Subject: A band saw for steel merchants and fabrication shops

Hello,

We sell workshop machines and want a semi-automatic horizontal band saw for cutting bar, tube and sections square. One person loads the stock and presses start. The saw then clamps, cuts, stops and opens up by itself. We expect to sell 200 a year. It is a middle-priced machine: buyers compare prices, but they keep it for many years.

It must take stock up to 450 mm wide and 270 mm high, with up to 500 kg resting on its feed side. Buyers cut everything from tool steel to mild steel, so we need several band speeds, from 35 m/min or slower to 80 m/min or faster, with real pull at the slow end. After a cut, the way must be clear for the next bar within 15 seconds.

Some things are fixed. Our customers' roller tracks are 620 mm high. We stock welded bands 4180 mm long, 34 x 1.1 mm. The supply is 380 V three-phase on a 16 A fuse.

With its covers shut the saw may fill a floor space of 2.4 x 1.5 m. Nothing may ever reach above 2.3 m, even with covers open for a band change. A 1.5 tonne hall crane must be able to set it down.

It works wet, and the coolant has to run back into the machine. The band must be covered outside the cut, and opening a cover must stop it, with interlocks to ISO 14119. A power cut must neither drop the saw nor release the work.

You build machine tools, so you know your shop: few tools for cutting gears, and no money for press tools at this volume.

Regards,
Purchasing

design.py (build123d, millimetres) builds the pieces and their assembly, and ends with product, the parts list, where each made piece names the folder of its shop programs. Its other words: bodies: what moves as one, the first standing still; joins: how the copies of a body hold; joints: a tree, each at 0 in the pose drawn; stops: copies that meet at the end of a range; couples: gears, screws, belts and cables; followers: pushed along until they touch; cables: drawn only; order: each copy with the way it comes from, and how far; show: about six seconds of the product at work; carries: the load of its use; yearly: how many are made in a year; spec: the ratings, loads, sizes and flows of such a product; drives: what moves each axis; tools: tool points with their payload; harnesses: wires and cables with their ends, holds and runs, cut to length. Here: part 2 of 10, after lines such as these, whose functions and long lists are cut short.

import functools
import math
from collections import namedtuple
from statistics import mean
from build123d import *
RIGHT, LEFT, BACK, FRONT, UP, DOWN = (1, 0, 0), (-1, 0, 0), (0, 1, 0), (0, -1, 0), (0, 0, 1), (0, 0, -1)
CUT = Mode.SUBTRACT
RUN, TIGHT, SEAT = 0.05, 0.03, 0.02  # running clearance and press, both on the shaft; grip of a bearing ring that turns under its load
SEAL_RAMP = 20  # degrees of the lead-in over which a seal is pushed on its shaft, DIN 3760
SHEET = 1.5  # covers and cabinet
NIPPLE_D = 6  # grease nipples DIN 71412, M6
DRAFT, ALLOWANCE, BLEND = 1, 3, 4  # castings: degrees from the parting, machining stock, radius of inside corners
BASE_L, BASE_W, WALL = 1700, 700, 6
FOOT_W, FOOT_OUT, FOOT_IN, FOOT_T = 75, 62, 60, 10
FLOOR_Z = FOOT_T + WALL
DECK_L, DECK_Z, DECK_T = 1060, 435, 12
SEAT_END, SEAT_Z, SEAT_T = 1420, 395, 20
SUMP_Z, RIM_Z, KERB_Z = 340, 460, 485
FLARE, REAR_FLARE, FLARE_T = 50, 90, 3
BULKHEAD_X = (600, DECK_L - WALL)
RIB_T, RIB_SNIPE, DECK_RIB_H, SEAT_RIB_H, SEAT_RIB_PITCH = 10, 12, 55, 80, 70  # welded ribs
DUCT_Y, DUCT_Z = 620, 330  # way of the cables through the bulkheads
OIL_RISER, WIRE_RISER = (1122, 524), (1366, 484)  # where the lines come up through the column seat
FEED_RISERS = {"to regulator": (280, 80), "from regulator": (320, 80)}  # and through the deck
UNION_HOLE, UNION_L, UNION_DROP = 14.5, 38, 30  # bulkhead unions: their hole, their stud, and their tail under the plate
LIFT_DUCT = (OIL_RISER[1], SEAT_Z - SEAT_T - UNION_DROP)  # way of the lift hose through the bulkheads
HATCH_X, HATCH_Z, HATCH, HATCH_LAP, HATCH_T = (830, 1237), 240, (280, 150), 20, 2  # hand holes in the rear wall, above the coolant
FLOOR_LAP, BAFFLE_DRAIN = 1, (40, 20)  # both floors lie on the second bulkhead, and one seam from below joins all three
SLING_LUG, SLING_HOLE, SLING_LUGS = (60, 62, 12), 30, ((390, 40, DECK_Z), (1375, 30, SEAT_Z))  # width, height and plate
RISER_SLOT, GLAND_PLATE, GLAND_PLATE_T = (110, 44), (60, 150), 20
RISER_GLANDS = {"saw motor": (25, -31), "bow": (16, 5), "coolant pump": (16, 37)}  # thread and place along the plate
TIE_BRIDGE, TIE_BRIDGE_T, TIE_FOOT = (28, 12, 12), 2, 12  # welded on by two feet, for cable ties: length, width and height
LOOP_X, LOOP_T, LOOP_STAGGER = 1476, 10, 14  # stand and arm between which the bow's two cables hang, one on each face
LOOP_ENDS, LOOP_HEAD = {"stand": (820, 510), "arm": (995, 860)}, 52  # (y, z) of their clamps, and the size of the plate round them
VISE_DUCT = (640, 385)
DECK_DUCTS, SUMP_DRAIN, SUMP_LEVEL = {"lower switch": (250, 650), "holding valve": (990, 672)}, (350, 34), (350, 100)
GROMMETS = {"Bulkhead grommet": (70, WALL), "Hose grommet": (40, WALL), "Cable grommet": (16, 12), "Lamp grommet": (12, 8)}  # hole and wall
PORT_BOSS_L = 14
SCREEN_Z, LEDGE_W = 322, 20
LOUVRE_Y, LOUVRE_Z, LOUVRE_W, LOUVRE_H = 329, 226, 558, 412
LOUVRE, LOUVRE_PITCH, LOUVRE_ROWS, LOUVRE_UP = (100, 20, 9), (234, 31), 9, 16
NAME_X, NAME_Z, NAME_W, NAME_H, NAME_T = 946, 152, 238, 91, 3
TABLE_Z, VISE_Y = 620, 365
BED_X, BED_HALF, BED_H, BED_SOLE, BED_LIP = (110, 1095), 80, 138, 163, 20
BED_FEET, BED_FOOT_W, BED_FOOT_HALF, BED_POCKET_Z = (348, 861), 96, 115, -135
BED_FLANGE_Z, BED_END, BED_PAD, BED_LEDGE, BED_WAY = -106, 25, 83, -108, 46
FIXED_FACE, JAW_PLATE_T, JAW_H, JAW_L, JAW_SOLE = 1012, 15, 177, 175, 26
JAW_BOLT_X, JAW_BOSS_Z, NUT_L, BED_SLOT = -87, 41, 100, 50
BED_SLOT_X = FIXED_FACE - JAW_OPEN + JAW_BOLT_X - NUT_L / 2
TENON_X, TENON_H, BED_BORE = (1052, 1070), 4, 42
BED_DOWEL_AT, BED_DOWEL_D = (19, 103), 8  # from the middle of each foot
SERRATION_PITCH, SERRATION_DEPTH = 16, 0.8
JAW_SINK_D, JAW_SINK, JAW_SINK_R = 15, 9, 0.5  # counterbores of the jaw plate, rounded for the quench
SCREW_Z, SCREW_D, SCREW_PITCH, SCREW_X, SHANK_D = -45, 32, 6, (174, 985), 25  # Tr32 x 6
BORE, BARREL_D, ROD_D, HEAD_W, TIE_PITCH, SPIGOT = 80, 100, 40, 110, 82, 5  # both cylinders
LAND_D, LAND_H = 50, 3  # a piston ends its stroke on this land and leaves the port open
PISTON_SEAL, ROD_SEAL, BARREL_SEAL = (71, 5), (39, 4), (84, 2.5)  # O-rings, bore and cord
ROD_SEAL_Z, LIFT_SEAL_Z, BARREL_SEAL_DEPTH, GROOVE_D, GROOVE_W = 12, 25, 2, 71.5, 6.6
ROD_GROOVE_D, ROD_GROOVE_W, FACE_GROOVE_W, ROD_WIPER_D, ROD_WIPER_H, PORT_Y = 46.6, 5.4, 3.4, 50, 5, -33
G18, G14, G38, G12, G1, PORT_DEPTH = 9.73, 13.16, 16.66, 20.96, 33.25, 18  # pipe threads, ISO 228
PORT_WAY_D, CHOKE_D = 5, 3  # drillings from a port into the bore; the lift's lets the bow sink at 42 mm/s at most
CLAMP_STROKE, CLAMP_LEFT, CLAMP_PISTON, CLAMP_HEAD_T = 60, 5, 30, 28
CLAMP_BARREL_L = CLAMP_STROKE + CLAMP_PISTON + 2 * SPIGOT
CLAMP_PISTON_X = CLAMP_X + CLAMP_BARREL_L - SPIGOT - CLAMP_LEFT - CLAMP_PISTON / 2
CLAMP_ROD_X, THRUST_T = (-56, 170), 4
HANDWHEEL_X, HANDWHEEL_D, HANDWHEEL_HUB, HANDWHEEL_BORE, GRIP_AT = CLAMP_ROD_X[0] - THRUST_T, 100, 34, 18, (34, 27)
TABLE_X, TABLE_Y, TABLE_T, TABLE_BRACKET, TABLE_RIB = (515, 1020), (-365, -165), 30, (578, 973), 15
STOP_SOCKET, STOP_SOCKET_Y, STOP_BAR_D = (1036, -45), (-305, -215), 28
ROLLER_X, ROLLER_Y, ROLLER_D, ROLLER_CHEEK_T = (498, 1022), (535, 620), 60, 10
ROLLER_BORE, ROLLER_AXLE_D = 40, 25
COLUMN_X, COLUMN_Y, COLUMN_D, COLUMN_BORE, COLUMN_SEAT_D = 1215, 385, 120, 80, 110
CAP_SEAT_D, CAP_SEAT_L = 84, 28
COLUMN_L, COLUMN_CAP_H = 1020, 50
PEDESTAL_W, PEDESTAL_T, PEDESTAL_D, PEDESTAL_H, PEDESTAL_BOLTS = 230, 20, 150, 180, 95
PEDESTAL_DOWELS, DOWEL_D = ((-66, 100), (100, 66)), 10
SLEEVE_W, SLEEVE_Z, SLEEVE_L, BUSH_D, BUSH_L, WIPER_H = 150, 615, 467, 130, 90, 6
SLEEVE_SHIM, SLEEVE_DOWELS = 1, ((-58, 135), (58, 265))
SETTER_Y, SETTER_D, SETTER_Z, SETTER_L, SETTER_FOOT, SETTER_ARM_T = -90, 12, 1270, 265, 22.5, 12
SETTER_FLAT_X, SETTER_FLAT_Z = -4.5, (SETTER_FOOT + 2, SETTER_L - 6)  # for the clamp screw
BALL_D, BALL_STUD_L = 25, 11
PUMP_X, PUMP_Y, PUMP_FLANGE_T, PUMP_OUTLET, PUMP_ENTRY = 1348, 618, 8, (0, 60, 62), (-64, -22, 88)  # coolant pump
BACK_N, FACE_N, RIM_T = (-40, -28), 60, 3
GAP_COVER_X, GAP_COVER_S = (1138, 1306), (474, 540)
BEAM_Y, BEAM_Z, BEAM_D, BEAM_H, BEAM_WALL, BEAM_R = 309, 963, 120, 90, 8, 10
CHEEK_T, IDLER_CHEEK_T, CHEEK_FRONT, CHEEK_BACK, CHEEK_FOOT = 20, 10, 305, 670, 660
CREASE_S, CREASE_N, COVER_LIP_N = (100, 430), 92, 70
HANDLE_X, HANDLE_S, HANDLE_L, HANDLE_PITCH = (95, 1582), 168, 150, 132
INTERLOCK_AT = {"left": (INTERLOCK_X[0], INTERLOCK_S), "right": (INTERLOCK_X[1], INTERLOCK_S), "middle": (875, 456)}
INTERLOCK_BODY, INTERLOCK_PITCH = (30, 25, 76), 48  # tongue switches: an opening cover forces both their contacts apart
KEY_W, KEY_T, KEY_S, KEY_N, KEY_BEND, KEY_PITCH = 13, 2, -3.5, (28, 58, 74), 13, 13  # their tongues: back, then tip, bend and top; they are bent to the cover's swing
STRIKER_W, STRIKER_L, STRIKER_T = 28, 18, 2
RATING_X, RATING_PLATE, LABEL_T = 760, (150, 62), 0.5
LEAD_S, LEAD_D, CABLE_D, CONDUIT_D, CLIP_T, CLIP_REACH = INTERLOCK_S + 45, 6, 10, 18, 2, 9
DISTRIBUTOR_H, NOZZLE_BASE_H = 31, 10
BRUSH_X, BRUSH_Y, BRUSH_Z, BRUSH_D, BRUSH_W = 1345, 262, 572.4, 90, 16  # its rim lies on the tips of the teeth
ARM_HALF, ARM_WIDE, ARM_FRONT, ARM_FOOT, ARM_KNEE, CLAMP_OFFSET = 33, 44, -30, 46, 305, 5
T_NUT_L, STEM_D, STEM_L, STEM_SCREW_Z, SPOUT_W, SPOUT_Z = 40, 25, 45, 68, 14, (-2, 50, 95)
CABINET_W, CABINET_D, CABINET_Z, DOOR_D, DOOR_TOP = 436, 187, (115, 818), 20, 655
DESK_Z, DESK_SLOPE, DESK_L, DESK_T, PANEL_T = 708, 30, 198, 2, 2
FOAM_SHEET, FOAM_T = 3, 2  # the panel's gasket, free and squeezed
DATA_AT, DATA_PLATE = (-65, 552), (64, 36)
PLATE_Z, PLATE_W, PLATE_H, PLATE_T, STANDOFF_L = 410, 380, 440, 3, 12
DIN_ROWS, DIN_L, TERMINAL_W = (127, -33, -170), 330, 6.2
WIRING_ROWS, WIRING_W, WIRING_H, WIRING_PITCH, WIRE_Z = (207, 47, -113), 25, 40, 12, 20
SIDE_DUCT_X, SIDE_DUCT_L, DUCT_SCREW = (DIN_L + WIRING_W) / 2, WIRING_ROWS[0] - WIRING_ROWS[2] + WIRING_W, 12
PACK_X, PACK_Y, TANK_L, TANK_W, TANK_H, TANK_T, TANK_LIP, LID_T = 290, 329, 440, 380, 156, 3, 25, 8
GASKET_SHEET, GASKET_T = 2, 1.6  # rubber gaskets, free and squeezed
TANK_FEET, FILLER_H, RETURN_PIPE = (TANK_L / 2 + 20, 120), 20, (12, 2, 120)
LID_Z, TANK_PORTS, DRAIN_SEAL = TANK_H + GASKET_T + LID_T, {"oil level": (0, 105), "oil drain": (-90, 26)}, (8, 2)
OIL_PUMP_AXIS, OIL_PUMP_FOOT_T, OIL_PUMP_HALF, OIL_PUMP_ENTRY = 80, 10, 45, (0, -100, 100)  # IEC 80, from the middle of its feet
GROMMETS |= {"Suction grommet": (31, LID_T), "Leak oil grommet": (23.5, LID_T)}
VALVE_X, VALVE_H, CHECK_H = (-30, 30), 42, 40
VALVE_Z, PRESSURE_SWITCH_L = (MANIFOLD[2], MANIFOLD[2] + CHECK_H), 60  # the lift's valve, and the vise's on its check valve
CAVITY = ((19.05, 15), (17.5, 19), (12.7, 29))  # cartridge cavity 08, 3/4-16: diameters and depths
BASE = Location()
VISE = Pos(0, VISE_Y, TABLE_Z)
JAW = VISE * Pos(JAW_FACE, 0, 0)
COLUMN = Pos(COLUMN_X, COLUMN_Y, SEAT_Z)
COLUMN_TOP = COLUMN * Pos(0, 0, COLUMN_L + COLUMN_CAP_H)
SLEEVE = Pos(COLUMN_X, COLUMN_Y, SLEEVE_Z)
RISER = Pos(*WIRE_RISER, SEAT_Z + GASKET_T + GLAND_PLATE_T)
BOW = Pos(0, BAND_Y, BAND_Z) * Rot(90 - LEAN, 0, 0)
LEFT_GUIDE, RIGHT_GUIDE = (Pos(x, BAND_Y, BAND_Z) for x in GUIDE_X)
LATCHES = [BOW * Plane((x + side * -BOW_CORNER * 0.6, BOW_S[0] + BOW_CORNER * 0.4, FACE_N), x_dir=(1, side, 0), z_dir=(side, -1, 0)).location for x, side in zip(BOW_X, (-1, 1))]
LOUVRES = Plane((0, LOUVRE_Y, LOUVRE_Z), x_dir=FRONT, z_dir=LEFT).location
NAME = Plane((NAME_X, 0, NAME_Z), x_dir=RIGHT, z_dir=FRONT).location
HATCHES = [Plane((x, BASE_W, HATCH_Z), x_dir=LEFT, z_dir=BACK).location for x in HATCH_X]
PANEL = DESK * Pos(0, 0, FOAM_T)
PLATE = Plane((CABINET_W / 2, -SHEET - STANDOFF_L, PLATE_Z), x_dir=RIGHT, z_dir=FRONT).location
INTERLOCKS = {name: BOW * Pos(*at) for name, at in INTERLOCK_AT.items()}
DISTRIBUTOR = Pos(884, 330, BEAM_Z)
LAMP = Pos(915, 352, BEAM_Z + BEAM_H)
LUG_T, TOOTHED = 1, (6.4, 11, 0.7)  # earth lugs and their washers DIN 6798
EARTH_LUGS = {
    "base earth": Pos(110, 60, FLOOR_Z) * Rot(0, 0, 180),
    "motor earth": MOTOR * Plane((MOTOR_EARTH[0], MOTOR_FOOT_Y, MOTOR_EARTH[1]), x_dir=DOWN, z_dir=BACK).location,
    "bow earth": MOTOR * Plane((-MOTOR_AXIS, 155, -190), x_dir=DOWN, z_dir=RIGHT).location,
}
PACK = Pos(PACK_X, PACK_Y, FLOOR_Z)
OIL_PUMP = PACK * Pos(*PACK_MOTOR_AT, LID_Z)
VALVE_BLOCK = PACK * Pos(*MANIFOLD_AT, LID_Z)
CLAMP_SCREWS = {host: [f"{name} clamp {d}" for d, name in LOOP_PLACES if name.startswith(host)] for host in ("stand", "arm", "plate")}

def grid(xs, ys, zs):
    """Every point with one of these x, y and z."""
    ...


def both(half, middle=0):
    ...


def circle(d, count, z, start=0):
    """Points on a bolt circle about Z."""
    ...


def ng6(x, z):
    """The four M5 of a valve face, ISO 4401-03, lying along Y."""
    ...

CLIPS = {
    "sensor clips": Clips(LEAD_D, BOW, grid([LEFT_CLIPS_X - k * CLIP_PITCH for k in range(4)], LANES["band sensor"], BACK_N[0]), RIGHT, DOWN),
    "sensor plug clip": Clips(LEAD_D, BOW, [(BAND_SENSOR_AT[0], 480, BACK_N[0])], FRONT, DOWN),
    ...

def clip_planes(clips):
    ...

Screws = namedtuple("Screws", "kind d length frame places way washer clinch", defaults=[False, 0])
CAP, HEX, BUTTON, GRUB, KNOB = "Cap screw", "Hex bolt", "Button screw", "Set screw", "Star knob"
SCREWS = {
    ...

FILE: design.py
    "gap cover": Screws(BUTTON, 5, 12, BOW, grid((GAP_COVER_X[0] + 7, GAP_COVER_X[1] - 7), GAP_COVER_S[1] - 12, FACE_N + SHEET), DOWN),
    "spout": Screws(CAP, 5, 16, LEFT_GUIDE, [(ARM_HALF + SPOUT_W - 5, 11, 34)], LEFT),
    "brush bracket": Screws(HEX, 8, 16, BOW, grid(both(25, BRUSH_X + 12), 70, BACK_N[0] - 3), UP, washer=True),
    "distributor": Screws(CAP, 6, 40, DISTRIBUTOR, grid(6, (20, 36), -DISTRIBUTOR_H), UP),
    "lamp": Screws(CAP, 5, 12, LAMP, grid(both(27), both(27), 5), DOWN),
    "left handle": Screws(BUTTON, 6, 10, BOW, grid(both(HANDLE_PITCH / 2, HANDLE_X[0]), HANDLE_S, CREASE_N - SHEET), UP),
    "right handle": Screws(BUTTON, 6, 10, BOW, grid(both(HANDLE_PITCH / 2, HANDLE_X[1]), HANDLE_S, CREASE_N - SHEET), UP),
    "left latch": Screws(BUTTON, 4, 8, LATCHES[0], grid(both(6), -30, 2), DOWN, clinch=2 + RIM_T),
    "right latch": Screws(BUTTON, 4, 8, LATCHES[1], grid(both(6), -30, 2), DOWN, clinch=2 + RIM_T),
    "interlocks": Screws(CAP, 5, 12, BOW, [p for x, s in INTERLOCK_AT.values() for p in grid(both(INTERLOCK_PITCH / 2, x), s, BACK_N[1] + 4)], DOWN),
    **{f"{name} tongue": Screws(BUTTON, 4, 8, place, grid(both(KEY_PITCH / 2), KEY_S - KEY_T, sum(KEY_N[1:]) / 2), BACK, clinch=KEY_T + STRIKER_T) for name, place in INTERLOCKS.items()},
    **{name: Screws(BUTTON, 5, 12, c.frame, [tuple(p.from_local_coords((0, -c.d / 2 - CLIP_REACH, CLIP_T))) for p in clip_planes(c)], tuple(-v for v in c.out)) for name, c in CLIPS.items()},
    "cabinet": Screws(HEX, 6, 10, BASE, grid(both(160, CABINET_W / 2), -SHEET, (150, 460)), BACK, washer=True),
    "panel": Screws(BUTTON, 4, 10, PANEL, grid((16, CABINET_W / 2, CABINET_W - 16), (10, DESK_L - 8), PANEL_T), DOWN, clinch=PANEL_T + FOAM_T + DESK_T),
    "mounting plate": Screws(BUTTON, 6, 10, PLATE, grid(both(DIN_L / 2 - 7), (12 - PLATE_H / 2, WIRING_ROWS[0] - 20), PLATE_T), DOWN),
    "din rails": Screws(BUTTON, 4, 8, PLATE, grid(both(DIN_L / 2 - 8), DIN_ROWS, PLATE_T + 1), DOWN, clinch=PLATE_T + 1),
    "wiring ducts": Screws(BUTTON, 4, 8, PLATE, grid(both(DIN_L / 2 - DUCT_SCREW), WIRING_ROWS, PLATE_T + SHEET) + grid(both(SIDE_DUCT_X), both(SIDE_DUCT_L / 2 - DUCT_SCREW, WIRING_ROWS[1]), PLATE_T + SHEET),
                           DOWN, clinch=PLATE_T + SHEET),
    **{name: Screws(HEX, 6, 10, lug, [(0, 0, LUG_T + TOOTHED[2])], DOWN) for name, lug in EARTH_LUGS.items()},
    "tank": Screws(HEX, 6, 10, PACK, grid(-TANK_FEET[0], both(TANK_FEET[1]), TANK_T), DOWN, washer=True),
    "tank lid": Screws(CAP, 6, 20, PACK, grid((-200, 0, 200), both(TANK_W / 2 + 15), LID_Z), DOWN, clinch=LID_T + GASKET_T + TANK_T),
    "pump motor": Screws(HEX, 8, 20, OIL_PUMP, grid(both(50), both(62.5), OIL_PUMP_FOOT_T), DOWN),  # IEC 80 feet
    "manifold": Screws(HEX, 8, 20, VALVE_BLOCK, grid((-66, 42), both(28), -LID_T), UP),
    "lift valve": Screws(CAP, 5, 50, VALVE_BLOCK, ng6(VALVE_X[0], VALVE_Z[0] + VALVE_H), DOWN),
    "vise valve": Screws(CAP, 5, 90, VALVE_BLOCK, ng6(VALVE_X[1], VALVE_Z[1] + VALVE_H), DOWN),
}
PITCH = {3: 0.5, 4: 0.7, 5: 0.8, 6: 1, 8: 1.25, 10: 1.5, 12: 1.75, 16: 2, 20: 2.5, 24: 3, G18: 0.907, G14: 1.337, G38: 1.337, G12: 1.814, G1: 2.309, CAVITY[0][0]: 1.588, SCREW_D: SCREW_PITCH}
CLEARANCE = {3: 3.4, 4: 4.5, 5: 5.5, 6: 6.6, 8: 9, 10: 11, 12: 13.5, 16: 17.5, 20: 22}
ACROSS_FLATS = {6: 10, 8: 13, 10: 16, 12: 18, 16: 24, 20: 30}
WASHERS = {6: (6.4, 12, 1.6), 8: (8.4, 16, 1.6), 10: (10.5, 20, 2), 12: (13, 24, 2.5), 16: (17, 30, 3)}  # ISO 7089
CLINCH = {4: (5.4, 7.9, 2), 6: (8.7, 11, 4)}  # self-clinching nuts: hole, body and height
BEARINGS = {"6200": (10, 30, 9), "6204": (20, 47, 14), "30207": (35, 72, 18.25), "30208": (40, 80, 19.75), "30210": (50, 90, 21.75), "30212": (60, 110, 23.75)}
KEYS = {28: (8, 7, 4, 3.3), 55: (16, 10, 6, 4.3)}  # DIN 6885: width, height, depth in the shaft and in the hub


# ---------------------------------------------------------------- Features


def outline(points, plane=Plane.XY):
    """A closed sketch through (u, v) or (u, v, corner radius)."""
    with BuildSketch(plane) as sketch:
        Polygon(*[p[:2] for p in points], align=None)
        for u, v, radius in (p for p in points if len(p) == 3):
            fillet(sketch.vertices().sort_by_distance((u, v, 0))[0], radius)
    return sketch.sketch


def prism(points, axis, span, mode=Mode.ADD):
    """Extrudes an outline along X (y, z), Y (x, z) or Z (x, y)."""
    plane, way = {"X": (Plane.YZ, RIGHT), "Y": (Plane.XZ, BACK), "Z": (Plane.XY, UP)}[axis]
    start = min(span)
    extrude(outline(points, plane.offset(-start if axis == "Y" else start)), max(span) - start, dir=way, mode=mode)


def oblong(us, vs, radius=0):
    return [(u, v, radius) if radius else (u, v) for u, v in ((us[0], vs[0]), (us[1], vs[0]), (us[1], vs[1]), (us[0], vs[1]))]


def block(xs, ys, zs, mode=Mode.ADD):
    prism(oblong(xs, ys), "Z", zs, mode)


def drafted(points, axis, parting, *ends, angle=DRAFT, edge=0, mode=Mode.ADD):
    """Extrudes an outline from a casting's parting to each end, narrowing as it goes; edge rounds the ends."""
    way = Vector({"X": RIGHT, "Y": BACK, "Z": UP}[axis])
    with BuildPart() as lump:
        for end in ends:
            pull = way * math.copysign(1, end - parting)
            with BuildPart() as half:
                prism(points, axis, (parting, end))
                draft([face for face in half.faces() if abs(face.normal_at().dot(way)) < 0.5], Plane(way * parting, z_dir=pull), angle)
                if edge:
                    fillet(half.faces().sort_by(Axis((0, 0, 0), pull))[-1].edges(), edge)
    add(lump.part, mode=mode)


def inside_corners(part):
    """The edges at which two faces meet in a hollow corner."""
    sides = {}
    for face in part.faces():
        for edge in face.edges():
            sides.setdefault(edge, []).append((edge, face))
    corners = ShapeList()
    for (edge, one), (_, other) in (pair for pair in sides.values() if len(pair) == 2):
        if one.normal_at(edge @ 0.5).cross(other.normal_at(edge @ 0.5)).dot(edge % 0.5) < -0.2:
            corners.append(edge)
    return corners


def turned(points, mode=Mode.ADD):
    """Revolves an outline of (radius, z) about Z."""
    revolve(outline(points, Plane.XZ), Axis.Z, mode=mode)


def shaft(start, *steps, bore=0, edge=0.5):
    """Turns steps of (diameter, end) along Z, with both ends chamfered."""
    points, z = [], start
    for d, end in steps:
        points += [(d / 2, z), (d / 2, end)]
        z = end
    first, last = points[0][0], points[-1][0]
    turned([(bore / 2, start), (first - edge, start), (first, start + edge), *points[1:-1], (last, z - edge), (last - edge, z), (bore / 2, z)])


def seal_ramp(d, small, z, angle=SEAL_RAMP):
    """Tapers a shaft's diameter d down to small, toward the shoulder at z that looks along +Z."""
    turned([(small / 2, z), (d / 2 + 1, z), (d / 2 + 1, z - (d / 2 + 1 - small / 2) / math.tan(math.radians(angle)))], CUT)


def boss(d, places, way, length, mode=Mode.ADD):
    with Locations(*[Plane(p, z_dir=way) for p in places]):
        Cylinder(d / 2, length, align=(Align.CENTER, Align.CENTER, Align.MIN), mode=mode)


def drill(d, places, way, depth):
    boss(d, places, way, depth, CUT)


def disc(d, zs, at=(0, 0), mode=Mode.ADD):
    boss(d, [(*at, min(zs))], UP, abs(zs[1] - zs[0]), mode)


def bore(d, zs, at=(0, 0)):
    disc(d, zs, at, CUT)


def seat(d, mouth, floor, lead=1):
    """A bore along Z with a lead-in at its mouth."""
    turned([(0, mouth), (d / 2 + lead, mouth), (d / 2, mouth + math.copysign(lead, floor - mouth)), (d / 2, floor), (0, floor)], CUT)

def hexagon(flats, zs, mode=Mode.ADD):
    prism([p[:2] for p in circle(flats / math.cos(math.pi / 6), 6, 0)], "Z", zs, mode)


def slot(length, width, plane, depth, mode=CUT):
    with BuildSketch(plane) as sketch:
        SlotOverall(length, width)
    extrude(sketch.sketch, depth, mode=mode)


def keyseat(d, z, length, side=1):
    """A closed keyseat on the +X or -X side of a shaft along Z."""
    width, height, deep, _ = KEYS[d]
    slot(length, width, Plane((side * (d / 2 - deep), 0, z), x_dir=UP, z_dir=(side, 0, 0)), height)


def keyway(d, zs, sides=(1,)):
    width, _, _, deep = KEYS[d]
    for side in sides:
        block((0, side * (d / 2 + deep)), both(width / 2), zs, CUT)


def folded(line, t, radius=None):
    """The section of a bent sheet: one face follows the line, the metal lies to its left. A third number is a bend's own inside radius."""
    spots = [Vector(*p[:2]) for p in line]
    ways = [(b - a).normalized() for a, b in zip(spots, spots[1:])]
    near, far = [], []
    for p, spot, a, b in zip(line, spots, [ways[0], *ways], [*ways, ways[-1]]):
        other = spot + Vector(-a.Y - b.Y, a.X + b.X) * (t / (1 + a.dot(b)))
        inside, turn = p[2] if len(p) == 3 else radius or t, a.cross(b).Z
        bent = abs(turn) > 1e-9
        near.append((spot.X, spot.Y, inside + t * (turn > 0))[: 2 + bent])
        far.append((other.X, other.Y, inside + t * (turn < 0))[: 2 + bent])
    return near + far[::-1]


def point(frame, *p):
    return tuple(round(v, 6) for v in (frame * Pos(*p)).position)


def heading(frame, way):
    return tuple(round(v, 12) for v in (frame * Pos(*way)).position - frame.position)


def seen_from(frame, name):
    """Places and way of a set of screws from another datum."""
    screws = SCREWS[name]
    between = frame.inverse() * screws.frame
    return [point(between, *p) for p in screws.places], heading(between, screws.way)


def clear(frame, *names):
    """Clearance holes for these sets of screws."""
    for name in names:
        drill(CLEARANCE[SCREWS[name].d], *seen_from(frame, name), SCREWS[name].length)


def tap(frame, *names):
    """Tapped holes, five pitches deeper than the screws, or the holes of their clinch nuts."""
    for name in names:
        screws = SCREWS[name]
        drill(CLINCH[screws.d][0] if screws.clinch else screws.d, *seen_from(frame, name), math.ceil(screws.length + 5 * PITCH[screws.d]))


def counterbore(frame, name, d, depth):
    places, way = seen_from(frame, name)
    drill(d, places, tuple(-v for v in way), depth)


def leaning(s, n):
    """(y, z) of a place on the bow."""
    return point(BOW, 0, s, n)[1:]


def on_bow(y, z):
    """(s, n) of a place in the machine."""
    return point(BOW.inverse(), 0, y, z)[1:]


def from_beam(points):
    """An outline in the machine's (y, z), about the beam's lower front edge."""
    return [(y - BEAM_Y, z - BEAM_Z, *radius) for y, z, *radius in points]


def along_x(x, y=0, z=0):
    """The place of a turned piece whose axis lies along X."""
    return Plane((x, y, z), x_dir=BACK, z_dir=RIGHT).location


def facing(at, way):
    return Plane(at, z_dir=way).location


# ---------------------------------------------------------------- Base

LONG_WALL = [(0, FOOT_T), (BASE_L, FOOT_T), (BASE_L, SUMP_Z), (SEAT_END, SUMP_Z), (SEAT_END, SEAT_Z), (DECK_L, SEAT_Z), (DECK_L, DECK_Z), (CABINET_W, DECK_Z), (CABINET_W, KERB_Z), (0, KERB_Z)]
INSIDE_Y = (WALL, BASE_W - WALL)
TANK_PINS = grid(PACK_X + TANK_FEET[0], both(TANK_FEET[1], PACK_Y), FOOT_T)  # hold the tank's far end
RISE = RIM_Z - SUMP_Z
FRONT_FLARE = Plane((0, 0, SUMP_Z), x_dir=RIGHT, z_dir=(0, -RISE, -FLARE)).location
BACK_FLARE = Plane((0, BASE_W, SUMP_Z), x_dir=RIGHT, z_dir=(0, -RISE, REAR_FLARE)).location
END_FLARE = Plane((BASE_L, 0, SUMP_Z), x_dir=BACK, z_dir=(RISE, 0, -FLARE)).location


def make_front_wall():
    with BuildPart() as piece:
        prism(LONG_WALL, "Y", (0, WALL))
        for d, at in ENTRIES.values():
            drill(d, [at], BACK, WALL)  # cable glands
        tap(BASE, "cabinet", "name plate")
    return piece.part


def make_rear_wall():
    with BuildPart() as piece:
        prism(LONG_WALL, "Y", (0, WALL))
        for x in HATCH_X:
            prism(oblong(both(HATCH[0] / 2, x), both(HATCH[1] / 2, HATCH_Z), 20), "Y", (0, WALL), CUT)
        tap(Pos(0, BASE_W - WALL, 0), "hatch 1", "hatch 2")
    return piece.part


def make_hatch():  # one opens on the lines in the middle bay, the other on the coolant pump's chamber
    with BuildPart() as piece:
        prism(oblong(*[both(size / 2 + HATCH_LAP) for size in HATCH], 6), "Z", (0, HATCH_T))
        clear(HATCHES[0], "hatch 1")
    return piece.part


def make_left_wall():
    drain_y, drain_z = TANK_PORTS["oil drain"]
    with BuildPart() as piece:
        block((0, WALL), INSIDE_Y, (FOOT_T, KERB_Z))
        prism(oblong(both(LOUVRE_W / 2 - 24, LOUVRE_Y), both(LOUVRE_H / 2 - 26, LOUVRE_Z), 10), "X", (0, WALL), CUT)
        prism(oblong(both(20, PACK_Y - drain_y), both(16, FLOOR_Z + drain_z), 6), "X", (0, WALL), CUT)  # way for a hose to the tank's drain cock
        drill(GROMMETS["Hose grommet"][0], [(0, *VISE_DUCT)], RIGHT, WALL)
        tap(BASE, "louvre panel")
    return piece.part


def make_right_wall():
    with BuildPart() as piece:
        block((0, WALL), INSIDE_Y, (FOOT_T, SUMP_Z))
        drill(18, [(0, *SUMP_DRAIN), (0, *SUMP_LEVEL)], RIGHT, WALL)
    return piece.part


def make_port_boss():
    with BuildPart() as piece:
        shaft(0, (28, PORT_BOSS_L), bore=G38)
    return piece.part


def make_base_floor():
    with BuildPart() as piece:
        block((WALL, BULKHEAD_X[1] + FLOOR_LAP), INSIDE_Y, (FOOT_T, FLOOR_Z))
        tap(BASE, "tank", "base earth")
        drill(6, TANK_PINS, UP, WALL)
    return piece.part


def make_sump_floor():
    with BuildPart() as piece:
        block((DECK_L - FLOOR_LAP, BASE_L - WALL), INSIDE_Y, (FOOT_T, FLOOR_Z))
    return piece.part


def make_bulkhead():
    with BuildPart() as piece:
        block((0, WALL), INSIDE_Y, (FLOOR_Z, DECK_Z - DECK_T))
        drill(GROMMETS["Bulkhead grommet"][0], [(0, DUCT_Y, DUCT_Z)], RIGHT, WALL)
        drill(GROMMETS["Hose grommet"][0], [(0, *LIFT_DUCT)], RIGHT, WALL)
    return piece.part


def make_sump_baffle():
    with BuildPart() as piece:
        block((0, WALL), INSIDE_Y, (FLOOR_Z, SEAT_Z - SEAT_T))
        for y in both(170, BASE_W / 2):
            slot(200, 50, Plane.YZ.shift_origin((0, y, 70)), WALL)
        prism(oblong(both(BAFFLE_DRAIN[0] / 2, SUMP_DRAIN[0]), both(BAFFLE_DRAIN[1], FLOOR_Z), 8), "X", (0, WALL), CUT)
    return piece.part


def rib(span, top, high):
    """The outline of a rib under a plate, with its corners sniped for the plate's own welds."""
    start, end = span
    return [(start, top - high), (end, top - high), (end, top - RIB_SNIPE), (end - RIB_SNIPE, top), (start + RIB_SNIPE, top), (start, top - RIB_SNIPE)]


def make_deck_rib():  # under each foot of the vise
    with BuildPart() as piece:
        prism(rib(INSIDE_Y, DECK_Z - DECK_T, DECK_RIB_H), "X", both(RIB_T / 2))
    return piece.part


def make_seat_rib():  # under the column
    with BuildPart() as piece:
        prism(rib((DECK_L, SEAT_END - WALL), SEAT_Z - SEAT_T, SEAT_RIB_H), "Y", both(RIB_T / 2))
    return piece.part


def make_deck():
    with BuildPart() as piece:
        block((WALL, DECK_L), INSIDE_Y, (DECK_Z - DECK_T, DECK_Z))
        drill(12, [(*at, DECK_Z) for at in DECK_DUCTS.values()], DOWN, DECK_T)  # cable glands
        drill(UNION_HOLE, [(*at, DECK_Z) for at in FEED_RISERS.values()], DOWN, DECK_T)
        tap(BASE, "post")
    return piece.part


def make_column_seat():
    zs = (SEAT_Z - SEAT_T, SEAT_Z)
    with BuildPart() as piece:
        block((DECK_L, SEAT_END), INSIDE_Y, zs)
        bore(94, zs, (PUMP_X, PUMP_Y))
        bore(UNION_HOLE, zs, OIL_RISER)
        slot(*RISER_SLOT, Plane((*WIRE_RISER, zs[0]), x_dir=BACK, z_dir=UP), SEAT_T)
        drill(DOWEL_D, [point(COLUMN, *at, 0) for at in PEDESTAL_DOWELS], DOWN, SEAT_T)
        tap(BASE, "pedestal", "lift foot", "coolant pump", "gland plate")
    return piece.part


def make_gland_plate():  # it keeps the glands above the coolant that runs over the seat
    with BuildPart() as piece:
        prism(oblong(*[both(size / 2) for size in GLAND_PLATE], 6), "Z", (-GLAND_PLATE_T, 0))
        for d, y in RISER_GLANDS.values():
            bore(d, (-GLAND_PLATE_T, 0), (0, y))
        clear(RISER, "gland plate")
    return piece.part


def make_riser_gasket():
    with BuildPart() as piece:
        prism(oblong(*[both(size / 2) for size in GLAND_PLATE], 6), "Z", (-GASKET_SHEET, 0))
        slot(*RISER_SLOT, Plane((0, 0, 0), x_dir=BACK, z_dir=DOWN), GASKET_SHEET)
        clear(RISER * Pos(0, 0, -GLAND_PLATE_T), "gland plate")
    return piece.part


def make_tie_bridge():
    """It stands on z = 0, and its cables run along X."""
    length, width, high = TIE_BRIDGE
    with BuildPart() as piece:
        half = [(length / 2 + TIE_FOOT, TIE_BRIDGE_T), (length / 2, TIE_BRIDGE_T), (length / 2, high)]
        prism(folded(half + [(-x, z) for x, z in half[::-1]], TIE_BRIDGE_T), "Y", both(width / 2))
    return piece.part


def make_loop_stand():  # leads the bow's cables over the rim of the tray
    foot = [(BASE_W + REAR_FLARE * share, SUMP_Z + RISE * share) for share in (0.4, 1)]
    (front, rear), (low, high) = (both(LOOP_HEAD / 2, middle) for middle in LOOP_ENDS["stand"])
    with BuildPart() as piece:
        prism([*foot, (rear, low, 8), (rear, high, 8), (front, high, 8)], "X", (0, LOOP_T))
        tap(Pos(LOOP_X, 0, 0), *CLAMP_SCREWS["stand"])
    return piece.part


def make_bed_pad():
    with BuildPart() as piece:
        block(both(BED_FOOT_W / 2), both(BED_FOOT_HALF + 3), (0, TABLE_Z - BED_SOLE - DECK_Z))
        tap(Pos(BED_FEET[0], VISE_Y, DECK_Z), "bed")
        bore(BED_DOWEL_D, (0, TABLE_Z - BED_SOLE - DECK_Z), BED_DOWEL_AT)
    return piece.part


def make_foot():
    with BuildPart() as piece:
        prism(oblong(both(FOOT_W / 2), (-FOOT_OUT, FOOT_IN), 3), "Z", (0, FOOT_T))
        bore(18, (0, FOOT_T), (0, -FOOT_OUT / 2))  # M16 anchor
    return piece.part


def make_sling_lug():  # with the holes in the roller cheeks, two of them lift the machine level
    width, high, thick = SLING_LUG
    with BuildPart() as piece:
        prism([(-width / 2, 0), (width / 2, 0), (width / 2, high, 25), (-width / 2, high, 25)], "Y", both(thick / 2))
        drill(SLING_HOLE, [(0, -thick / 2, high - width / 2)], BACK, thick)
    return piece.part


def long_flare(out, zs):
    slant = math.hypot(out, RISE)
    with BuildPart() as piece:
        prism([(CABINET_W + 1, 0), (BASE_L, 0), (BASE_L + FLARE, slant), (CABINET_W + 1, slant)], "Z", zs)
    return piece.part


def make_front_flare():  # the weld stitches along its foot are drawn as one seam
    return long_flare(FLARE, (0, FLARE_T))


def make_rear_flare():
    return long_flare(REAR_FLARE, (-FLARE_T, 0))


def make_end_flare():
    slant = math.hypot(FLARE, RISE)
    with BuildPart() as piece:
        prism([(0, 0), (BASE_W, 0), (BASE_W + REAR_FLARE, slant), (-FLARE, slant)], "Z", (0, FLARE_T))
    return piece.part


def gusset(out):
    with BuildPart() as piece:
        prism([(0, 0), (out, RISE), (0, RISE)], "X", (0, FLARE_T))
    return piece.part


def make_front_gusset():
    return gusset(-FLARE)


def make_rear_gusset():
    return gusset(REAR_FLARE)


def make_screen_ledge():
    with BuildPart() as piece:
        block((0, LEDGE_W), (20, BASE_W - 20), (-WALL, 0))
    return piece.part


def make_chip_screen():
    with BuildPart() as piece:
        with BuildSketch():
            RectangleRounded(BASE_L - WALL - SEAT_END - 4, BASE_W - 2 * WALL - 4, 10)
            with GridLocations(52, 32, 4, 19):
                SlotOverall(42, 4, mode=CUT)
        extrude(amount=2)
    return piece.part


def make_louvre_panel():
    length, width, high = LOUVRE
    with BuildPart() as hood:
        prism([(-width / 2, 0), (width / 2, 0), (-width / 2, high)], "X", both(length / 2))
        prism([(-length / 2, 0), (length / 2, 0), (length / 2 - high, high), (high - length / 2, high)], "Y", both(width / 2), Mode.INTERSECT)
    with BuildPart() as piece:
        prism(oblong(both(LOUVRE_W / 2), both(LOUVRE_H / 2)), "Z", (0, SHEET))
        for z, mode in ((SHEET, Mode.ADD), (0, CUT)):
            with Locations((0, LOUVRE_UP, z)), GridLocations(*LOUVRE_PITCH, 2, LOUVRE_ROWS):
                add(hood.part, mode=mode)
        clear(LOUVRES, "louvre panel")
    return piece.part


def make_name_plate():
    with BuildPart() as piece:
        prism(oblong(both(NAME_W / 2), both(NAME_H / 2), 4), "Z", (0, NAME_T))
        clear(NAME, "name plate")
    return piece.part


def label(width, height):
    with BuildPart() as piece:
        prism(oblong(both(width / 2), both(height / 2), 3), "Z", (0, LABEL_T))
    return piece.part


def make_rating_plate():
    return label(*RATING_PLATE)


def make_data_plate():
    return label(*DATA_PLATE)


def make_roller_cheek():
    top = TABLE_Z - 8
    with BuildPart() as piece:
        prism([(ROLLER_Y[0] - 35, DECK_Z), (ROLLER_Y[1] + 35, DECK_Z), (ROLLER_Y[1] + 25, top, 15), (ROLLER_Y[0] - 25, top, 15)], "X", (0, ROLLER_CHEEK_T))
        clear(Pos(ROLLER_X[1], 0, 0), "roller right")
        drill(50, [(0, sum(ROLLER_Y) / 2, DECK_Z + 70)], RIGHT, ROLLER_CHEEK_T)  # for a sling
    return piece.part


def make_feed_roller():
    _, outside, width = BEARINGS["6204"]
    length = ROLLER_X[1] - ROLLER_X[0]
    with BuildPart() as piece:
        shaft(3, (ROLLER_D, length - 3), bore=ROLLER_BORE, edge=1)
        bore(outside - SEAT, (3, 3 + width))  # bearing 6204
        bore(outside - SEAT, (length - 3 - width, length - 3))
    return piece.part


def make_roller_axle():
    inside, _, width = BEARINGS["6204"]
    length = ROLLER_X[1] - ROLLER_X[0]
    with BuildPart() as piece:
        shaft(0, (inside + SEAT / 2, 3 + width), (ROLLER_AXLE_D, length - 3 - width), (inside + SEAT / 2, length))
        tap(along_x(ROLLER_X[0], ROLLER_Y[0], TABLE_Z - ROLLER_D / 2), "roller left", "roller right")
    return piece.part


# ---------------------------------------------------------------- Vise and table

TIES = grid(both(TIE_PITCH / 2), both(TIE_PITCH / 2), 0)


def on_screw(x):
    return VISE * along_x(x, 0, SCREW_Z)


BED_POCKETS = [oblong(both(27, x), (side * (BED_PAD + 1), side * 140), 10) for x in BED_FEET for side in (-1, 1)]
BED_TABLE_SEAT = oblong((TABLE_BRACKET[0] - 35, TABLE_BRACKET[1] + 35), (-BED_PAD - 60, -BED_PAD), 16)
BED_JAW_SLOT = oblong((BED_SLOT_X, FIXED_FACE), both(BED_SLOT / 2), 10)
BED_NUT_WAY = oblong((BED_SLOT_X - 20, 1058), both(BED_WAY))
BED_TIES = [(BED_X[0], y, SCREW_Z + z) for y, z, _ in TIES]
BED_DOWELS = [(x + BED_DOWEL_AT[0], BED_DOWEL_AT[1], -BED_SOLE) for x in BED_FEET]


def bed_pattern():
    sole, ends = -BED_SOLE - ALLOWANCE - 1, [BED_X[0], *[x for foot in BED_FEET for x in both(BED_FOOT_W / 2, foot)], BED_X[1]]
    flange = oblong((BED_X[0] + 100, 1048), both(BED_FOOT_HALF), 10)
    with BuildPart() as feet:
        drafted(flange, "Z", -BED_H, sole)
        for left, right in zip(ends[::2], ends[1::2]):
            prism([(left, sole), (left + 2, -BED_H, 6), (right - 2, -BED_H, 6), (right, sole)], "Y", both(2 * BED_HALF), CUT)
    with BuildPart() as piece:
        drafted(oblong((BED_X[0] - 2 * ALLOWANCE, BED_X[1] + 2.5), both(BED_HALF + 2.5), 6), "Z", -BED_H, ALLOWANCE + 1)
        drafted(flange, "Z", -BED_H, BED_FLANGE_Z)
        drafted(oblong((TABLE_BRACKET[0] - 14, TABLE_BRACKET[1] + 14), (-BED_PAD - 2 * ALLOWANCE, 0), 12), "Z", BED_FLANGE_Z, 6 - TABLE_T)
        fillet(inside_corners(piece.part), BLEND)
        drafted(oblong((BED_X[0] - ALLOWANCE, BED_X[0] + BED_END + ALLOWANCE), both(HEAD_W / 2 + ALLOWANCE), 3), "Z", 0, SCREW_Z + HEAD_W / 2)
        fillet(inside_corners(piece.part), BLEND)
        add(feet.part)
    return piece.part


def bed_core():  # open between the feet and through the jaw's slot
    below = -BED_SOLE - 30
    with BuildPart() as piece:
        drafted(oblong((BED_X[0] + BED_END, BED_X[1] - BED_END), both(59), 12), "Z", -BED_H, -BED_LIP - ALLOWANCE, below, edge=6)
        drafted(oblong((BED_SLOT_X + 5, FIXED_FACE - 5), both(BED_SLOT / 2 - ALLOWANCE), 10), "Z", -2 * BED_LIP, 30)
        for x in BED_FEET:
            prism([(x - 38, below), (x - 34, -130, 8), (x + 34, -130, 8), (x + 38, below)], "Y", both(BED_HALF), CUT)
            fillet([edge for edge in piece.edges() if abs(edge.center().Y) > 50 and all(abs(end.X - x) < 39 for end in edge.vertices())], BLEND)
    return piece.part


def make_vise_bed():
    end, wide = BED_X[0] + BED_END, both(2 * BED_HALF)
    with BuildPart() as piece:
        add(bed_pattern())
        add(bed_core(), mode=CUT)
        block((BED_X[0], BED_X[1] + 10), wide, (-BED_SOLE, HEAD_W), Mode.INTERSECT)
        block((end, BED_X[1] + 10), wide, (0, HEAD_W), CUT)
        for side in wide:
            block((BED_X[0], end), (math.copysign(HEAD_W / 2, side), side), (0, HEAD_W), CUT)
        prism(BED_TABLE_SEAT, "Z", (BED_LEDGE, 0), CUT)
        for pocket in BED_POCKETS:
            prism(pocket, "Z", (BED_POCKET_Z, 0), CUT)
        prism(BED_JAW_SLOT, "Z", (-2 * BED_LIP, 0), CUT)
        prism(BED_NUT_WAY, "Z", (-2 * BED_LIP, -BED_LIP), CUT)
        block(TENON_X, wide, (-TENON_H - 1, 0), CUT)
        drill(BED_BORE, [(BED_X[0], 0, SCREW_Z)], RIGHT, 2 * BED_END)
        drill(12, BED_TIES, RIGHT, 35)
        drill(BED_DOWEL_D, BED_DOWELS, UP, BED_SOLE + BED_POCKET_Z)
        clear(VISE, "bed", "jaw toe")
        tap(VISE, "table", "fixed jaw")
    return piece.part


TABLE_PARTING = 4 - TABLE_T


def table_casting():
    flange, foot, web = (-BED_PAD - TABLE_RIB - 2, ALLOWANCE - BED_PAD), BED_LEDGE - ALLOWANCE, TABLE_PARTING - 14
    lug_x, lug_z = STOP_SOCKET[0] + STOP_BAR_D, both(STOP_BAR_D, STOP_SOCKET[1])
    cove = [(TABLE_Y[1] + y, TABLE_PARTING + z, *radius) for y, z, *radius in ((-3, -2), (8, -2), (8, 0), (0, 0, BLEND), (-1, 16), (-3, 16))]
    with BuildPart() as lug:
        prism([(TABLE_BRACKET[1] + 9, lug_z[1]), (TABLE_BRACKET[1] + 19, -68, 8), (lug_x - 1, lug_z[0], 26), (lug_x, lug_z[1], 9)], "Y", STOP_SOCKET_Y)
        drafted(oblong((TABLE_X[0], lug_x + 10), STOP_SOCKET_Y), "Z", TABLE_PARTING, 0, foot, mode=Mode.INTERSECT)
    with BuildPart() as hollow:
        prism([(TABLE_Y[0] + TABLE_RIB, foot - 10), (TABLE_Y[0] + TABLE_RIB + 4, TABLE_PARTING - 1), (TABLE_Y[1] - TABLE_RIB - 1, TABLE_PARTING - 1), (TABLE_Y[1] - TABLE_RIB, web), (flange[0] - 2, web), (flange[0], foot - 10)], "X", TABLE_X)
        drafted(oblong((TABLE_BRACKET[0] + TABLE_RIB, TABLE_BRACKET[1] - TABLE_RIB), (TABLE_Y[0], 0)), "Z", foot - 10, 0, angle=1.5 * DRAFT, mode=Mode.INTERSECT)
        fillet(hollow.edges().filter_by_position(Axis.Z, foot, 0), BLEND)
    with BuildPart() as piece:
        prism([(TABLE_Y[0] + 6, TABLE_PARTING), (TABLE_Y[0] + 6.5, -TABLE_T - 6), (flange[0] - 4, foot), (flange[1], foot), (flange[1] + 1.5, TABLE_PARTING)], "X", TABLE_X)
        drafted(oblong(TABLE_BRACKET, (TABLE_Y[0], 0)), "Z", TABLE_PARTING, foot, mode=Mode.INTERSECT)
        drafted(oblong(TABLE_X, TABLE_Y, 8), "Z", TABLE_PARTING, ALLOWANCE, -TABLE_T)
        add(lug.part)
        fillet(inside_corners(piece.part).group_by(Axis.Z)[0], BLEND)
        fillet(inside_corners(piece.part).filter_by_position(Axis.X, TABLE_X[1] - 1, lug_x), BLEND)
        prism(cove, "X", (TABLE_BRACKET[0] + 1, TABLE_BRACKET[1] - 1))
        add(hollow.part, mode=CUT)
        for x in (TABLE_X[0] + 25, TABLE_X[1] - 25):  # coolant gutters
            drafted(oblong(both(14, x), (TABLE_Y[0] + 12, TABLE_Y[1] + 20), 10), "Z", ALLOWANCE, -8, angle=10, edge=BLEND, mode=CUT)
    return piece.part


def make_table():
    with BuildPart() as piece:
        add(table_casting())
        block(BED_X, (TABLE_Y[0] - 10, -BED_PAD), (BED_LEDGE, 0), Mode.INTERSECT)
        drill(STOP_BAR_D, [(STOP_SOCKET[0], STOP_SOCKET_Y[0], STOP_SOCKET[1])], BACK, STOP_SOCKET_Y[1] - STOP_SOCKET_Y[0])  # takes a length stop's bar
        clear(VISE, "table")
        counterbore(VISE, "table", 26, 10)
    return piece.part


JAW_WALL, JAW_RIB = 25, 18
JAW_POCKET = oblong(both(NUT_L / 2 + RUN, JAW_BOLT_X), both(BED_SLOT / 2), 11)  # the nut's tongue pushes on its end


def jaw_casting(face, back, sole, ribs):
    """An upright on its sole, with a rib at each side; ribs: their edge from the sole up."""
    away, floor = math.copysign(1, back - face), JAW_SOLE + 2
    front, half = face - away * 2 * ALLOWANCE, BED_HALF + 1
    drafted([(front, -half, 6), (front, half, 6), (back, half, 10), (back, -half, 10)], "Z", sole, JAW_H)
    prism([(back, floor), *ribs, (back, JAW_H)], "Y", both(half), CUT)
    drafted(oblong((face + away * (JAW_WALL - 4), back + away * 40), both(half - JAW_RIB), 12), "Z", JAW_H, floor, angle=1.5 * DRAFT, edge=BLEND, mode=CUT)


def moving_jaw_casting():
    floor, top = JAW_SOLE + 2, JAW_BOSS_Z + ALLOWANCE
    with BuildPart() as bolt_boss:
        turned([(0, 0), (34, 0), (34, floor), (27, floor, BLEND), (26, top), (0, top)])
    with BuildPart() as piece:
        jaw_casting(0, -JAW_L, -ALLOWANCE, [(-125, floor, 10), (-39, JAW_H)])
        with Locations((JAW_BOLT_X, 0)):
            add(bolt_boss.part)
    return piece.part


def make_moving_jaw():
    with BuildPart() as piece:
        add(moving_jaw_casting())
        block((-2 * JAW_L, 0), both(2 * BED_HALF), (0, 2 * JAW_H), Mode.INTERSECT)
        prism(JAW_POCKET, "Z", (0, TENON_H), CUT)
        clear(JAW, "jaw")
        counterbore(JAW, "jaw", 40, ALLOWANCE)
    return piece.part


def make_jaw_nut():
    with BuildPart() as piece:
        block(both(NUT_L / 2), both(42), (SCREW_Z - 28, -BED_LIP - 0.1))
        prism(oblong(both(NUT_L / 2), both(BED_SLOT / 2 - RUN), 11), "Z", (SCREW_Z, TENON_H))
        drill(SCREW_D, [(-NUT_L / 2, 0, SCREW_Z)], RIGHT, NUT_L)
        bore(20, (SCREW_Z + SCREW_D / 2 + 2, TENON_H))
    return piece.part


JAW_SEAT = FIXED_FACE + JAW_PLATE_T


def fixed_jaw_casting():
    with BuildPart() as piece:
        jaw_casting(JAW_SEAT, BED_X[1], -TENON_H - ALLOWANCE, [(JAW_SEAT + 52, JAW_SOLE + 2, 6), (JAW_SEAT + 40, JAW_H - 25, 10), (JAW_SEAT + JAW_WALL, JAW_H)])
    return piece.part


def make_fixed_jaw():
    sole = [(JAW_SEAT, 0), (TENON_X[0], 0), (TENON_X[0], -TENON_H), (TENON_X[1] - RUN, -TENON_H), (TENON_X[1] - RUN, 0), (BED_X[1], 0)]  # with its tenon
    with BuildPart() as piece:
        add(fixed_jaw_casting())
        prism([*sole, (BED_X[1], 2 * JAW_H), (JAW_SEAT, 2 * JAW_H)], "Y", both(2 * BED_HALF), Mode.INTERSECT)
        clear(VISE, "fixed jaw")
        counterbore(VISE, "fixed jaw", 20, 20)
        tap(VISE, "jaw plate", "jaw toe")
    return piece.part


def serrations():
    """The ends (y, z) of the crossed grooves in the jaw plate, each a little beyond its edges."""
    half, low, high, step = BED_HALF + 3, -3, JAW_H + 5, SERRATION_PITCH * math.sqrt(2)
    for side in (-1, 1):
        for z in (JAW_H / 2 + 1 + (k + 0.5) * step for k in range(-7, 7)):
            yield [(side * y, z + y) for y in (max(-half, low - z), min(half, high - z))]


def make_jaw_plate():
    frame = VISE * Pos(FIXED_FACE, 0, 0)
    with BuildPart() as piece:
        block((0, JAW_PLATE_T), both(BED_HALF), (0, JAW_H + 2))
        counterbore(frame, "jaw plate", JAW_SINK_D, JAW_SINK)
        fillet(piece.edges().filter_by(GeomType.CIRCLE).group_by(Axis.X)[-1], JAW_SINK_R)
        clear(frame, "jaw plate")
        for start, end in ([Vector(0, *p) for p in ends] for ends in serrations()):
            vee_section = outline([(SERRATION_DEPTH, 0), (0, SERRATION_DEPTH), (0, -SERRATION_DEPTH)], Plane(start, x_dir=RIGHT, z_dir=end - start))
            extrude(vee_section, (end - start).length, dir=end - start, mode=CUT)
    return piece.part


def make_vise_screw():
    with BuildPart() as piece:
        shaft(HANDWHEEL_X - HANDWHEEL_HUB, (HANDWHEEL_BORE - 0.02, HANDWHEEL_X - 0.1), (SHANK_D - RUN, SCREW_X[0]), (ROD_D - 2, SCREW_X[0] + 12), (24, SCREW_X[0] + 26), (SCREW_D, SCREW_X[1]), edge=1)
        drill(6, [(-20, 0, HANDWHEEL_X - 10)], RIGHT, 40)
    return piece.part


def make_thrust_washer():
    with BuildPart() as piece:
        shaft(0, (ROD_D - 1, THRUST_T), bore=SHANK_D)
    return piece.part


def cylinder_head(width, thick, gland=True):
    """A square head on z = 0 with a spigot for the barrel on top."""
    prism(oblong(both(width / 2), both(width / 2), 6), "Z", (0, thick))
    shaft(0, (BORE - RUN, thick + SPIGOT))
    turned(oblong(both(FACE_GROOVE_W / 2, sum(BARREL_SEAL) / 2), (thick - BARREL_SEAL_DEPTH, thick)), CUT)
    if gland:
        seat(ROD_D, thick + SPIGOT, 0)
        bore(ROD_GROOVE_D, both(ROD_GROOVE_W / 2, ROD_SEAL_Z))
        bore(ROD_WIPER_D, (0, ROD_WIPER_H))


def piston_groove(z):
    turned(oblong((GROOVE_D / 2, BORE / 2), both(GROOVE_W / 2, z)), CUT)


def port(width, thick, way_d=PORT_WAY_D):
    """A G1/4 port in the head's -Y side, drilled through to the bore."""
    drill(G14, [(0, -width / 2, thick / 2)], BACK, PORT_DEPTH)
    drill(6, [(0, -width / 2, thick / 2)], BACK, width / 2 + PORT_Y + 5)
    drill(way_d, [(0, PORT_Y, thick + SPIGOT)], DOWN, thick / 2 + SPIGOT)


def make_clamp_head():
    with BuildPart() as piece:
        cylinder_head(HEAD_W, CLAMP_HEAD_T)
        drill(CLEARANCE[12], TIES, UP, CLAMP_HEAD_T)
        port(HEAD_W, CLAMP_HEAD_T)
    return piece.part


def barrel(length):
    with BuildPart() as piece:
        shaft(0, (BARREL_D, length), bore=BORE)
        for mouth, way in ((0, 1), (length, -1)):  # lead-ins for the piston's seal
            turned([(0, mouth), (BORE / 2 + 1, mouth), (BORE / 2, mouth + 3 * way), (0, mouth + 3 * way)], CUT)
    return piece.part

def make_clamp_barrel():
    return barrel(CLAMP_BARREL_L)


def make_clamp_piston():  # the vise screw passes through it
    faces = both(CLAMP_PISTON / 2, CLAMP_PISTON_X)
    with BuildPart() as piece:
        shaft(CLAMP_ROD_X[0], (ROD_D - RUN, faces[0]), (LAND_D, faces[0] + LAND_H), (BORE - 2 * RUN, faces[1] - LAND_H), (LAND_D, faces[1]), (ROD_D - RUN, CLAMP_ROD_X[1]),
              bore=SHANK_D, edge=1.5)
        piston_groove(CLAMP_PISTON_X)
    return piece.part


# ---------------------------------------------------------------- Column, lift and guide post


def pedestal_pattern():
    hub, plate, top = PEDESTAL_D / 2, PEDESTAL_T + 2, PEDESTAL_H + ALLOWANCE
    with BuildPart() as rib:
        prism([(0, 0), (118, 0), (hub + 6, PEDESTAL_H - 12), (0, PEDESTAL_H - 12)], "Y", both(8))
        drafted(oblong((0, PEDESTAL_W), both(8)), "Z", 0, PEDESTAL_H, mode=Mode.INTERSECT)
    with BuildPart() as piece:
        drafted(oblong(both(PEDESTAL_W / 2), both(PEDESTAL_W / 2), 8), "Z", -ALLOWANCE, plate)
        turned([(0, 0), (hub + 3.5, 0), (hub, top, 6), (0, top)])
        with PolarLocations(0, 8, 22.5):
            add(rib.part)
        fillet(inside_corners(piece.part), BLEND - 1)
    return piece.part


def make_pedestal():
    with BuildPart() as piece:
        add(pedestal_pattern())
        disc(2 * PEDESTAL_W, (0, PEDESTAL_H), mode=Mode.INTERSECT)
        bore(COLUMN_SEAT_D - 2 * ALLOWANCE, (0, PEDESTAL_H))
        seat(COLUMN_SEAT_D, PEDESTAL_H, PEDESTAL_T)
        clear(COLUMN, "pedestal")
        counterbore(COLUMN, "pedestal", 26, 10)
        drill(DOWEL_D, [(*at, 0) for at in PEDESTAL_DOWELS], UP, 2 * PEDESTAL_T)
    return piece.part


def make_column():
    with BuildPart() as piece:
        shaft(25, (COLUMN_SEAT_D + 2 * TIGHT, PEDESTAL_H), (COLUMN_D - RUN, COLUMN_L), bore=COLUMN_BORE, edge=1)
        bore(CAP_SEAT_D, (COLUMN_L - CAP_SEAT_L, COLUMN_L))
    return piece.part


def make_column_cap():
    with BuildPart() as piece:
        shaft(-COLUMN_CAP_H - 25, (CAP_SEAT_D + 2 * TIGHT, -COLUMN_CAP_H), (COLUMN_D - 0.2, 0), edge=2)
        tap(COLUMN_TOP, "setting arm")
    return piece.part


def make_setting_arm():
    with BuildPart() as piece:
        prism(oblong(both(15), (SETTER_Y - 15, 22), 4), "Z", (0, SETTER_ARM_T))
        bore(SETTER_D, (0, SETTER_ARM_T), (0, SETTER_Y))
        clear(COLUMN_TOP, "setting arm")
        tap(COLUMN_TOP, "setting rod")
    return piece.part


def make_setting_rod():
    with BuildPart() as piece:
        shaft(SETTER_FOOT - BALL_STUD_L, (8, SETTER_FOOT - 2.5), (6.2, SETTER_FOOT), (SETTER_D - RUN, SETTER_L), edge=1)
        block((-SETTER_D, SETTER_FLAT_X), both(SETTER_D), SETTER_FLAT_Z, CUT)
    return piece.part


SLEEVE_CORE_D = BUSH_D - 2 * ALLOWANCE  # grease room


def sleeve_bevel():
    """What the front right corner lacks between the two end collars."""
    corner = Plane((SLEEVE_W / 2, -SLEEVE_W / 2, 0), x_dir=(-1, 1, 0), z_dir=(1, 1, 0))
    with BuildPart() as piece:
        extrude(outline([(-10, 40), (12, 43, BLEND), (12, SLEEVE_L - 43, BLEND), (-10, SLEEVE_L - 40)], corner), 30, both=True)
    return piece.part


def sleeve_pattern():
    half = SLEEVE_W / 2
    with BuildPart() as piece:
        drafted(oblong(both(half + ALLOWANCE + 1), (-ALLOWANCE - 2, SLEEVE_L + ALLOWANCE + 2), 3), "Y", 0, -half, half)
        add(sleeve_bevel(), mode=CUT)
    return piece.part


def make_sleeve():
    half = SLEEVE_W / 2
    with BuildPart() as piece:
        block(both(half), both(half), (0, SLEEVE_L))
        add(sleeve_bevel(), mode=CUT)
        bore(SLEEVE_CORE_D, (0, SLEEVE_L))
        seat(BUSH_D, 0, WIPER_H + BUSH_L)
        seat(BUSH_D, SLEEVE_L, SLEEVE_L - WIPER_H - BUSH_L)
        drill(NIPPLE_D, [(0, -half, SLEEVE_L / 2)], BACK, 20)
        drill(DOWEL_D, [(-half, *at) for at in SLEEVE_DOWELS], RIGHT, 24)
        tap(SLEEVE, "sleeve left", "sleeve right", "upper wiper", "lower wiper", "upper switch")
    return piece.part


def make_sleeve_shim():  # chosen to fill the gap to the drive cheek
    half, foot = SLEEVE_W / 2, CHEEK_FOOT - SLEEVE_Z
    with BuildPart() as piece:
        prism([(-45, foot), (half, foot), (half, foot + 200), (-45, foot + 30)], "X", (half, half + SLEEVE_SHIM))
        clear(SLEEVE, "sleeve right")
    return piece.part


def make_column_bush():
    with BuildPart() as piece:
        shaft(0, (BUSH_D + 2 * TIGHT, BUSH_L), bore=COLUMN_D + 2 * TIGHT, edge=1)  # the bore closes to size as the bush is pressed in
    return piece.part
